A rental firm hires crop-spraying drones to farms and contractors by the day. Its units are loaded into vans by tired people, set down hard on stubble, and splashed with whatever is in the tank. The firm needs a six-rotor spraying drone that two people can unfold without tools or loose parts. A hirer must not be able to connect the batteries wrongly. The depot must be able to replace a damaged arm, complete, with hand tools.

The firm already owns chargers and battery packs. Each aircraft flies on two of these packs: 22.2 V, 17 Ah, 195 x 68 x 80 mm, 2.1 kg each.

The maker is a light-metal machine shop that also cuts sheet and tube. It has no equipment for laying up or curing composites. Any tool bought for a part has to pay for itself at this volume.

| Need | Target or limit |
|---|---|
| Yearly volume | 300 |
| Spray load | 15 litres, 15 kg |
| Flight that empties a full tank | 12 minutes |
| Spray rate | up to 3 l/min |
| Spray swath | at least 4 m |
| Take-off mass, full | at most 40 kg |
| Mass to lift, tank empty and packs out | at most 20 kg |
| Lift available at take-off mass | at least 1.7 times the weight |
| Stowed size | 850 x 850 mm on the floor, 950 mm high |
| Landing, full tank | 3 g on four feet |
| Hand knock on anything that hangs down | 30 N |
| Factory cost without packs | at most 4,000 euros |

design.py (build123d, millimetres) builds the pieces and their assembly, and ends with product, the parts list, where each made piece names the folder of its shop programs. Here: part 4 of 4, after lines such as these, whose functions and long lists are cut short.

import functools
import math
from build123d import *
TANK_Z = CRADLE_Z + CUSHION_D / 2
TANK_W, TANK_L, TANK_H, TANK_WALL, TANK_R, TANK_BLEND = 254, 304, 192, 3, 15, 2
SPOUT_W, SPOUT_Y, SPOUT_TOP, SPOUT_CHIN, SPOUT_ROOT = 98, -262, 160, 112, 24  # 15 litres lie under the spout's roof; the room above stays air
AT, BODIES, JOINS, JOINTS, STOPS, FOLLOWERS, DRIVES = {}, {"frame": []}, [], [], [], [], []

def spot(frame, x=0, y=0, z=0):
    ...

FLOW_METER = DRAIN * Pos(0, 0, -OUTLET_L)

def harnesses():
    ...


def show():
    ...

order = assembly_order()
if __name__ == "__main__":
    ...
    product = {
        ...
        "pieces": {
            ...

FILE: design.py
            "Pump screw, thread lock": {"bought": "ISO4762 M4x16", "finish": "stainless steel"},
            "Button screw M4, thread lock": {"bought": "ISO7380 M4x10", "finish": "black zinc steel"},
            "Leg screw": {"bought": "ISO7380 M4x30", "finish": "black zinc steel"},
            "Rod pivot screw, thread lock": {"bought": "ISO7380 M4x16", "finish": "black zinc steel"},
            "Draw screw, nylon patch": {"bought": "ISO4026 M5x8", "finish": "stainless steel"},
            "Pivot bolt": {"bought": "ISO4762 M5x55", "finish": "stainless steel"},
            "Blade bolt": {"bought": "ISO7380 M5x30", "finish": "black zinc steel"},
            "Terminal screw, nylon patch": {"bought": "ISO7380 M6x10", "finish": "stainless steel"},
            "Lock nut M3": {"bought": "ISO10511 M3", "finish": "stainless steel"},
            "Lock nut M4": {"bought": "ISO10511 M4", "finish": "stainless steel"},
            "Lock nut M5": {"bought": "ISO7040 M5", "finish": "stainless steel"},
            "Blade lock nut": {"bought": "ISO7040 M5", "finish": "black zinc steel"},
            # Wave washers stand 1.6 (M8) and 0.8 (M4) high when free, and are squeezed to 0.7; drawn flat
            "Blade wave washer": {"bought": "DIN137 M8", "finish": "stainless steel"},
            "Wave washer": {"bought": "DIN137 M4", "finish": "stainless steel"},
        },
        "bodies": BODIES,
        "joins": JOINS,
        "joints": sorted(JOINTS, key=lambda joint: joint["on"] != "frame"),
        "stops": STOPS,
        "followers": FOLLOWERS,
        # 36 kg hover at 3200 rpm and 1.9 N m a rotor; 4500 rpm takes 3.8 N m and lifts twice that mass
        "drives": DRIVES,
        "tools": [{"on": "Tank-1", "at": [0, 0, TANK_Z + TANK_H / 2], "payload_kg": 15}],
        "carries": [{"on": ["Tank-1"], "newtons": 150}],
        "balances": True,
        "order": order,
        # Rails
        #   44.4 V: two packs in series through the main fuse, deck sockets, distribution board J1 and J2. 100 A in a full hover, 153 A at the
        #     rotors' rated torque, 285 A for the seconds of full thrust. Board and terminals bear 285 A without end; the 8 mm contacts (200 A),
        #     35 mm2 leads (163 A), XT60 plugs (30 A) and AWG12 silicone leads (38 A) bear the rated current, and twice their own for 30 s
        #   12 V, 9.6 A: distribution board J9 (fuse F1), power unit, spray board J1 (fuse F1); each outlet has a fuse that resets itself
        #   5 V, 1 A: power unit, flight controller, and from there receiver, camera, antennas, lamp and flow meter
        #   The packs have no cut-off of their own. The slow 250 A fuse holds full thrust, and parts a short circuit (1300 A or more) in 0.15 s
        # Drives and sensors
        #   Rotor motors: a speed controller in each box; harnesses Arm 1 to 6 (J3 to J8, outputs M1 to M6) and Phases 1 to 6.
        #     Their inputs are opto-isolated, so that no motor current returns through the flight controller's ground
        #   Pump: spray board F4, Q1 and J2, harness Pump. Disc motors: F2 and J3 in harness Arm 1, F3 and J4 in Arm 4, each with a speed wire
        #   Pump and disc commands: harness Spray control to J5, a JST PH, which can't be swapped with the discs' JST XH plugs
        #   Antennas, flow meter, lamp, receiver: their own ports on the flight controller. Camera and both aerials: on the receiver
        #   There is no stop button: the pilot disarms by radio, and isolates by pulling a pack's two plugs by their yoke.
        #     The flight controller is set to stop the rotors by itself if the radio fails on the ground
        "harnesses": harnesses(),
        "show": show(),
        # The watts are the mean of a flight that empties the tank: 4440 in a full hover, 1950 in an empty one; the rotors' rated torque takes 6800
        "spec": {"grams": 18000, "volts": 44.4, "watts": 3200, "run_hours": 0.2, "use": "outdoor", "celsius": [-10, 70],
                 "flows": [{"of": "water", "bar": 0, "in": [0, SPOUT_Y, TANK_Z + SPOUT_TOP], "out": spot(FLOW_METER, z=-35)}]},
    }
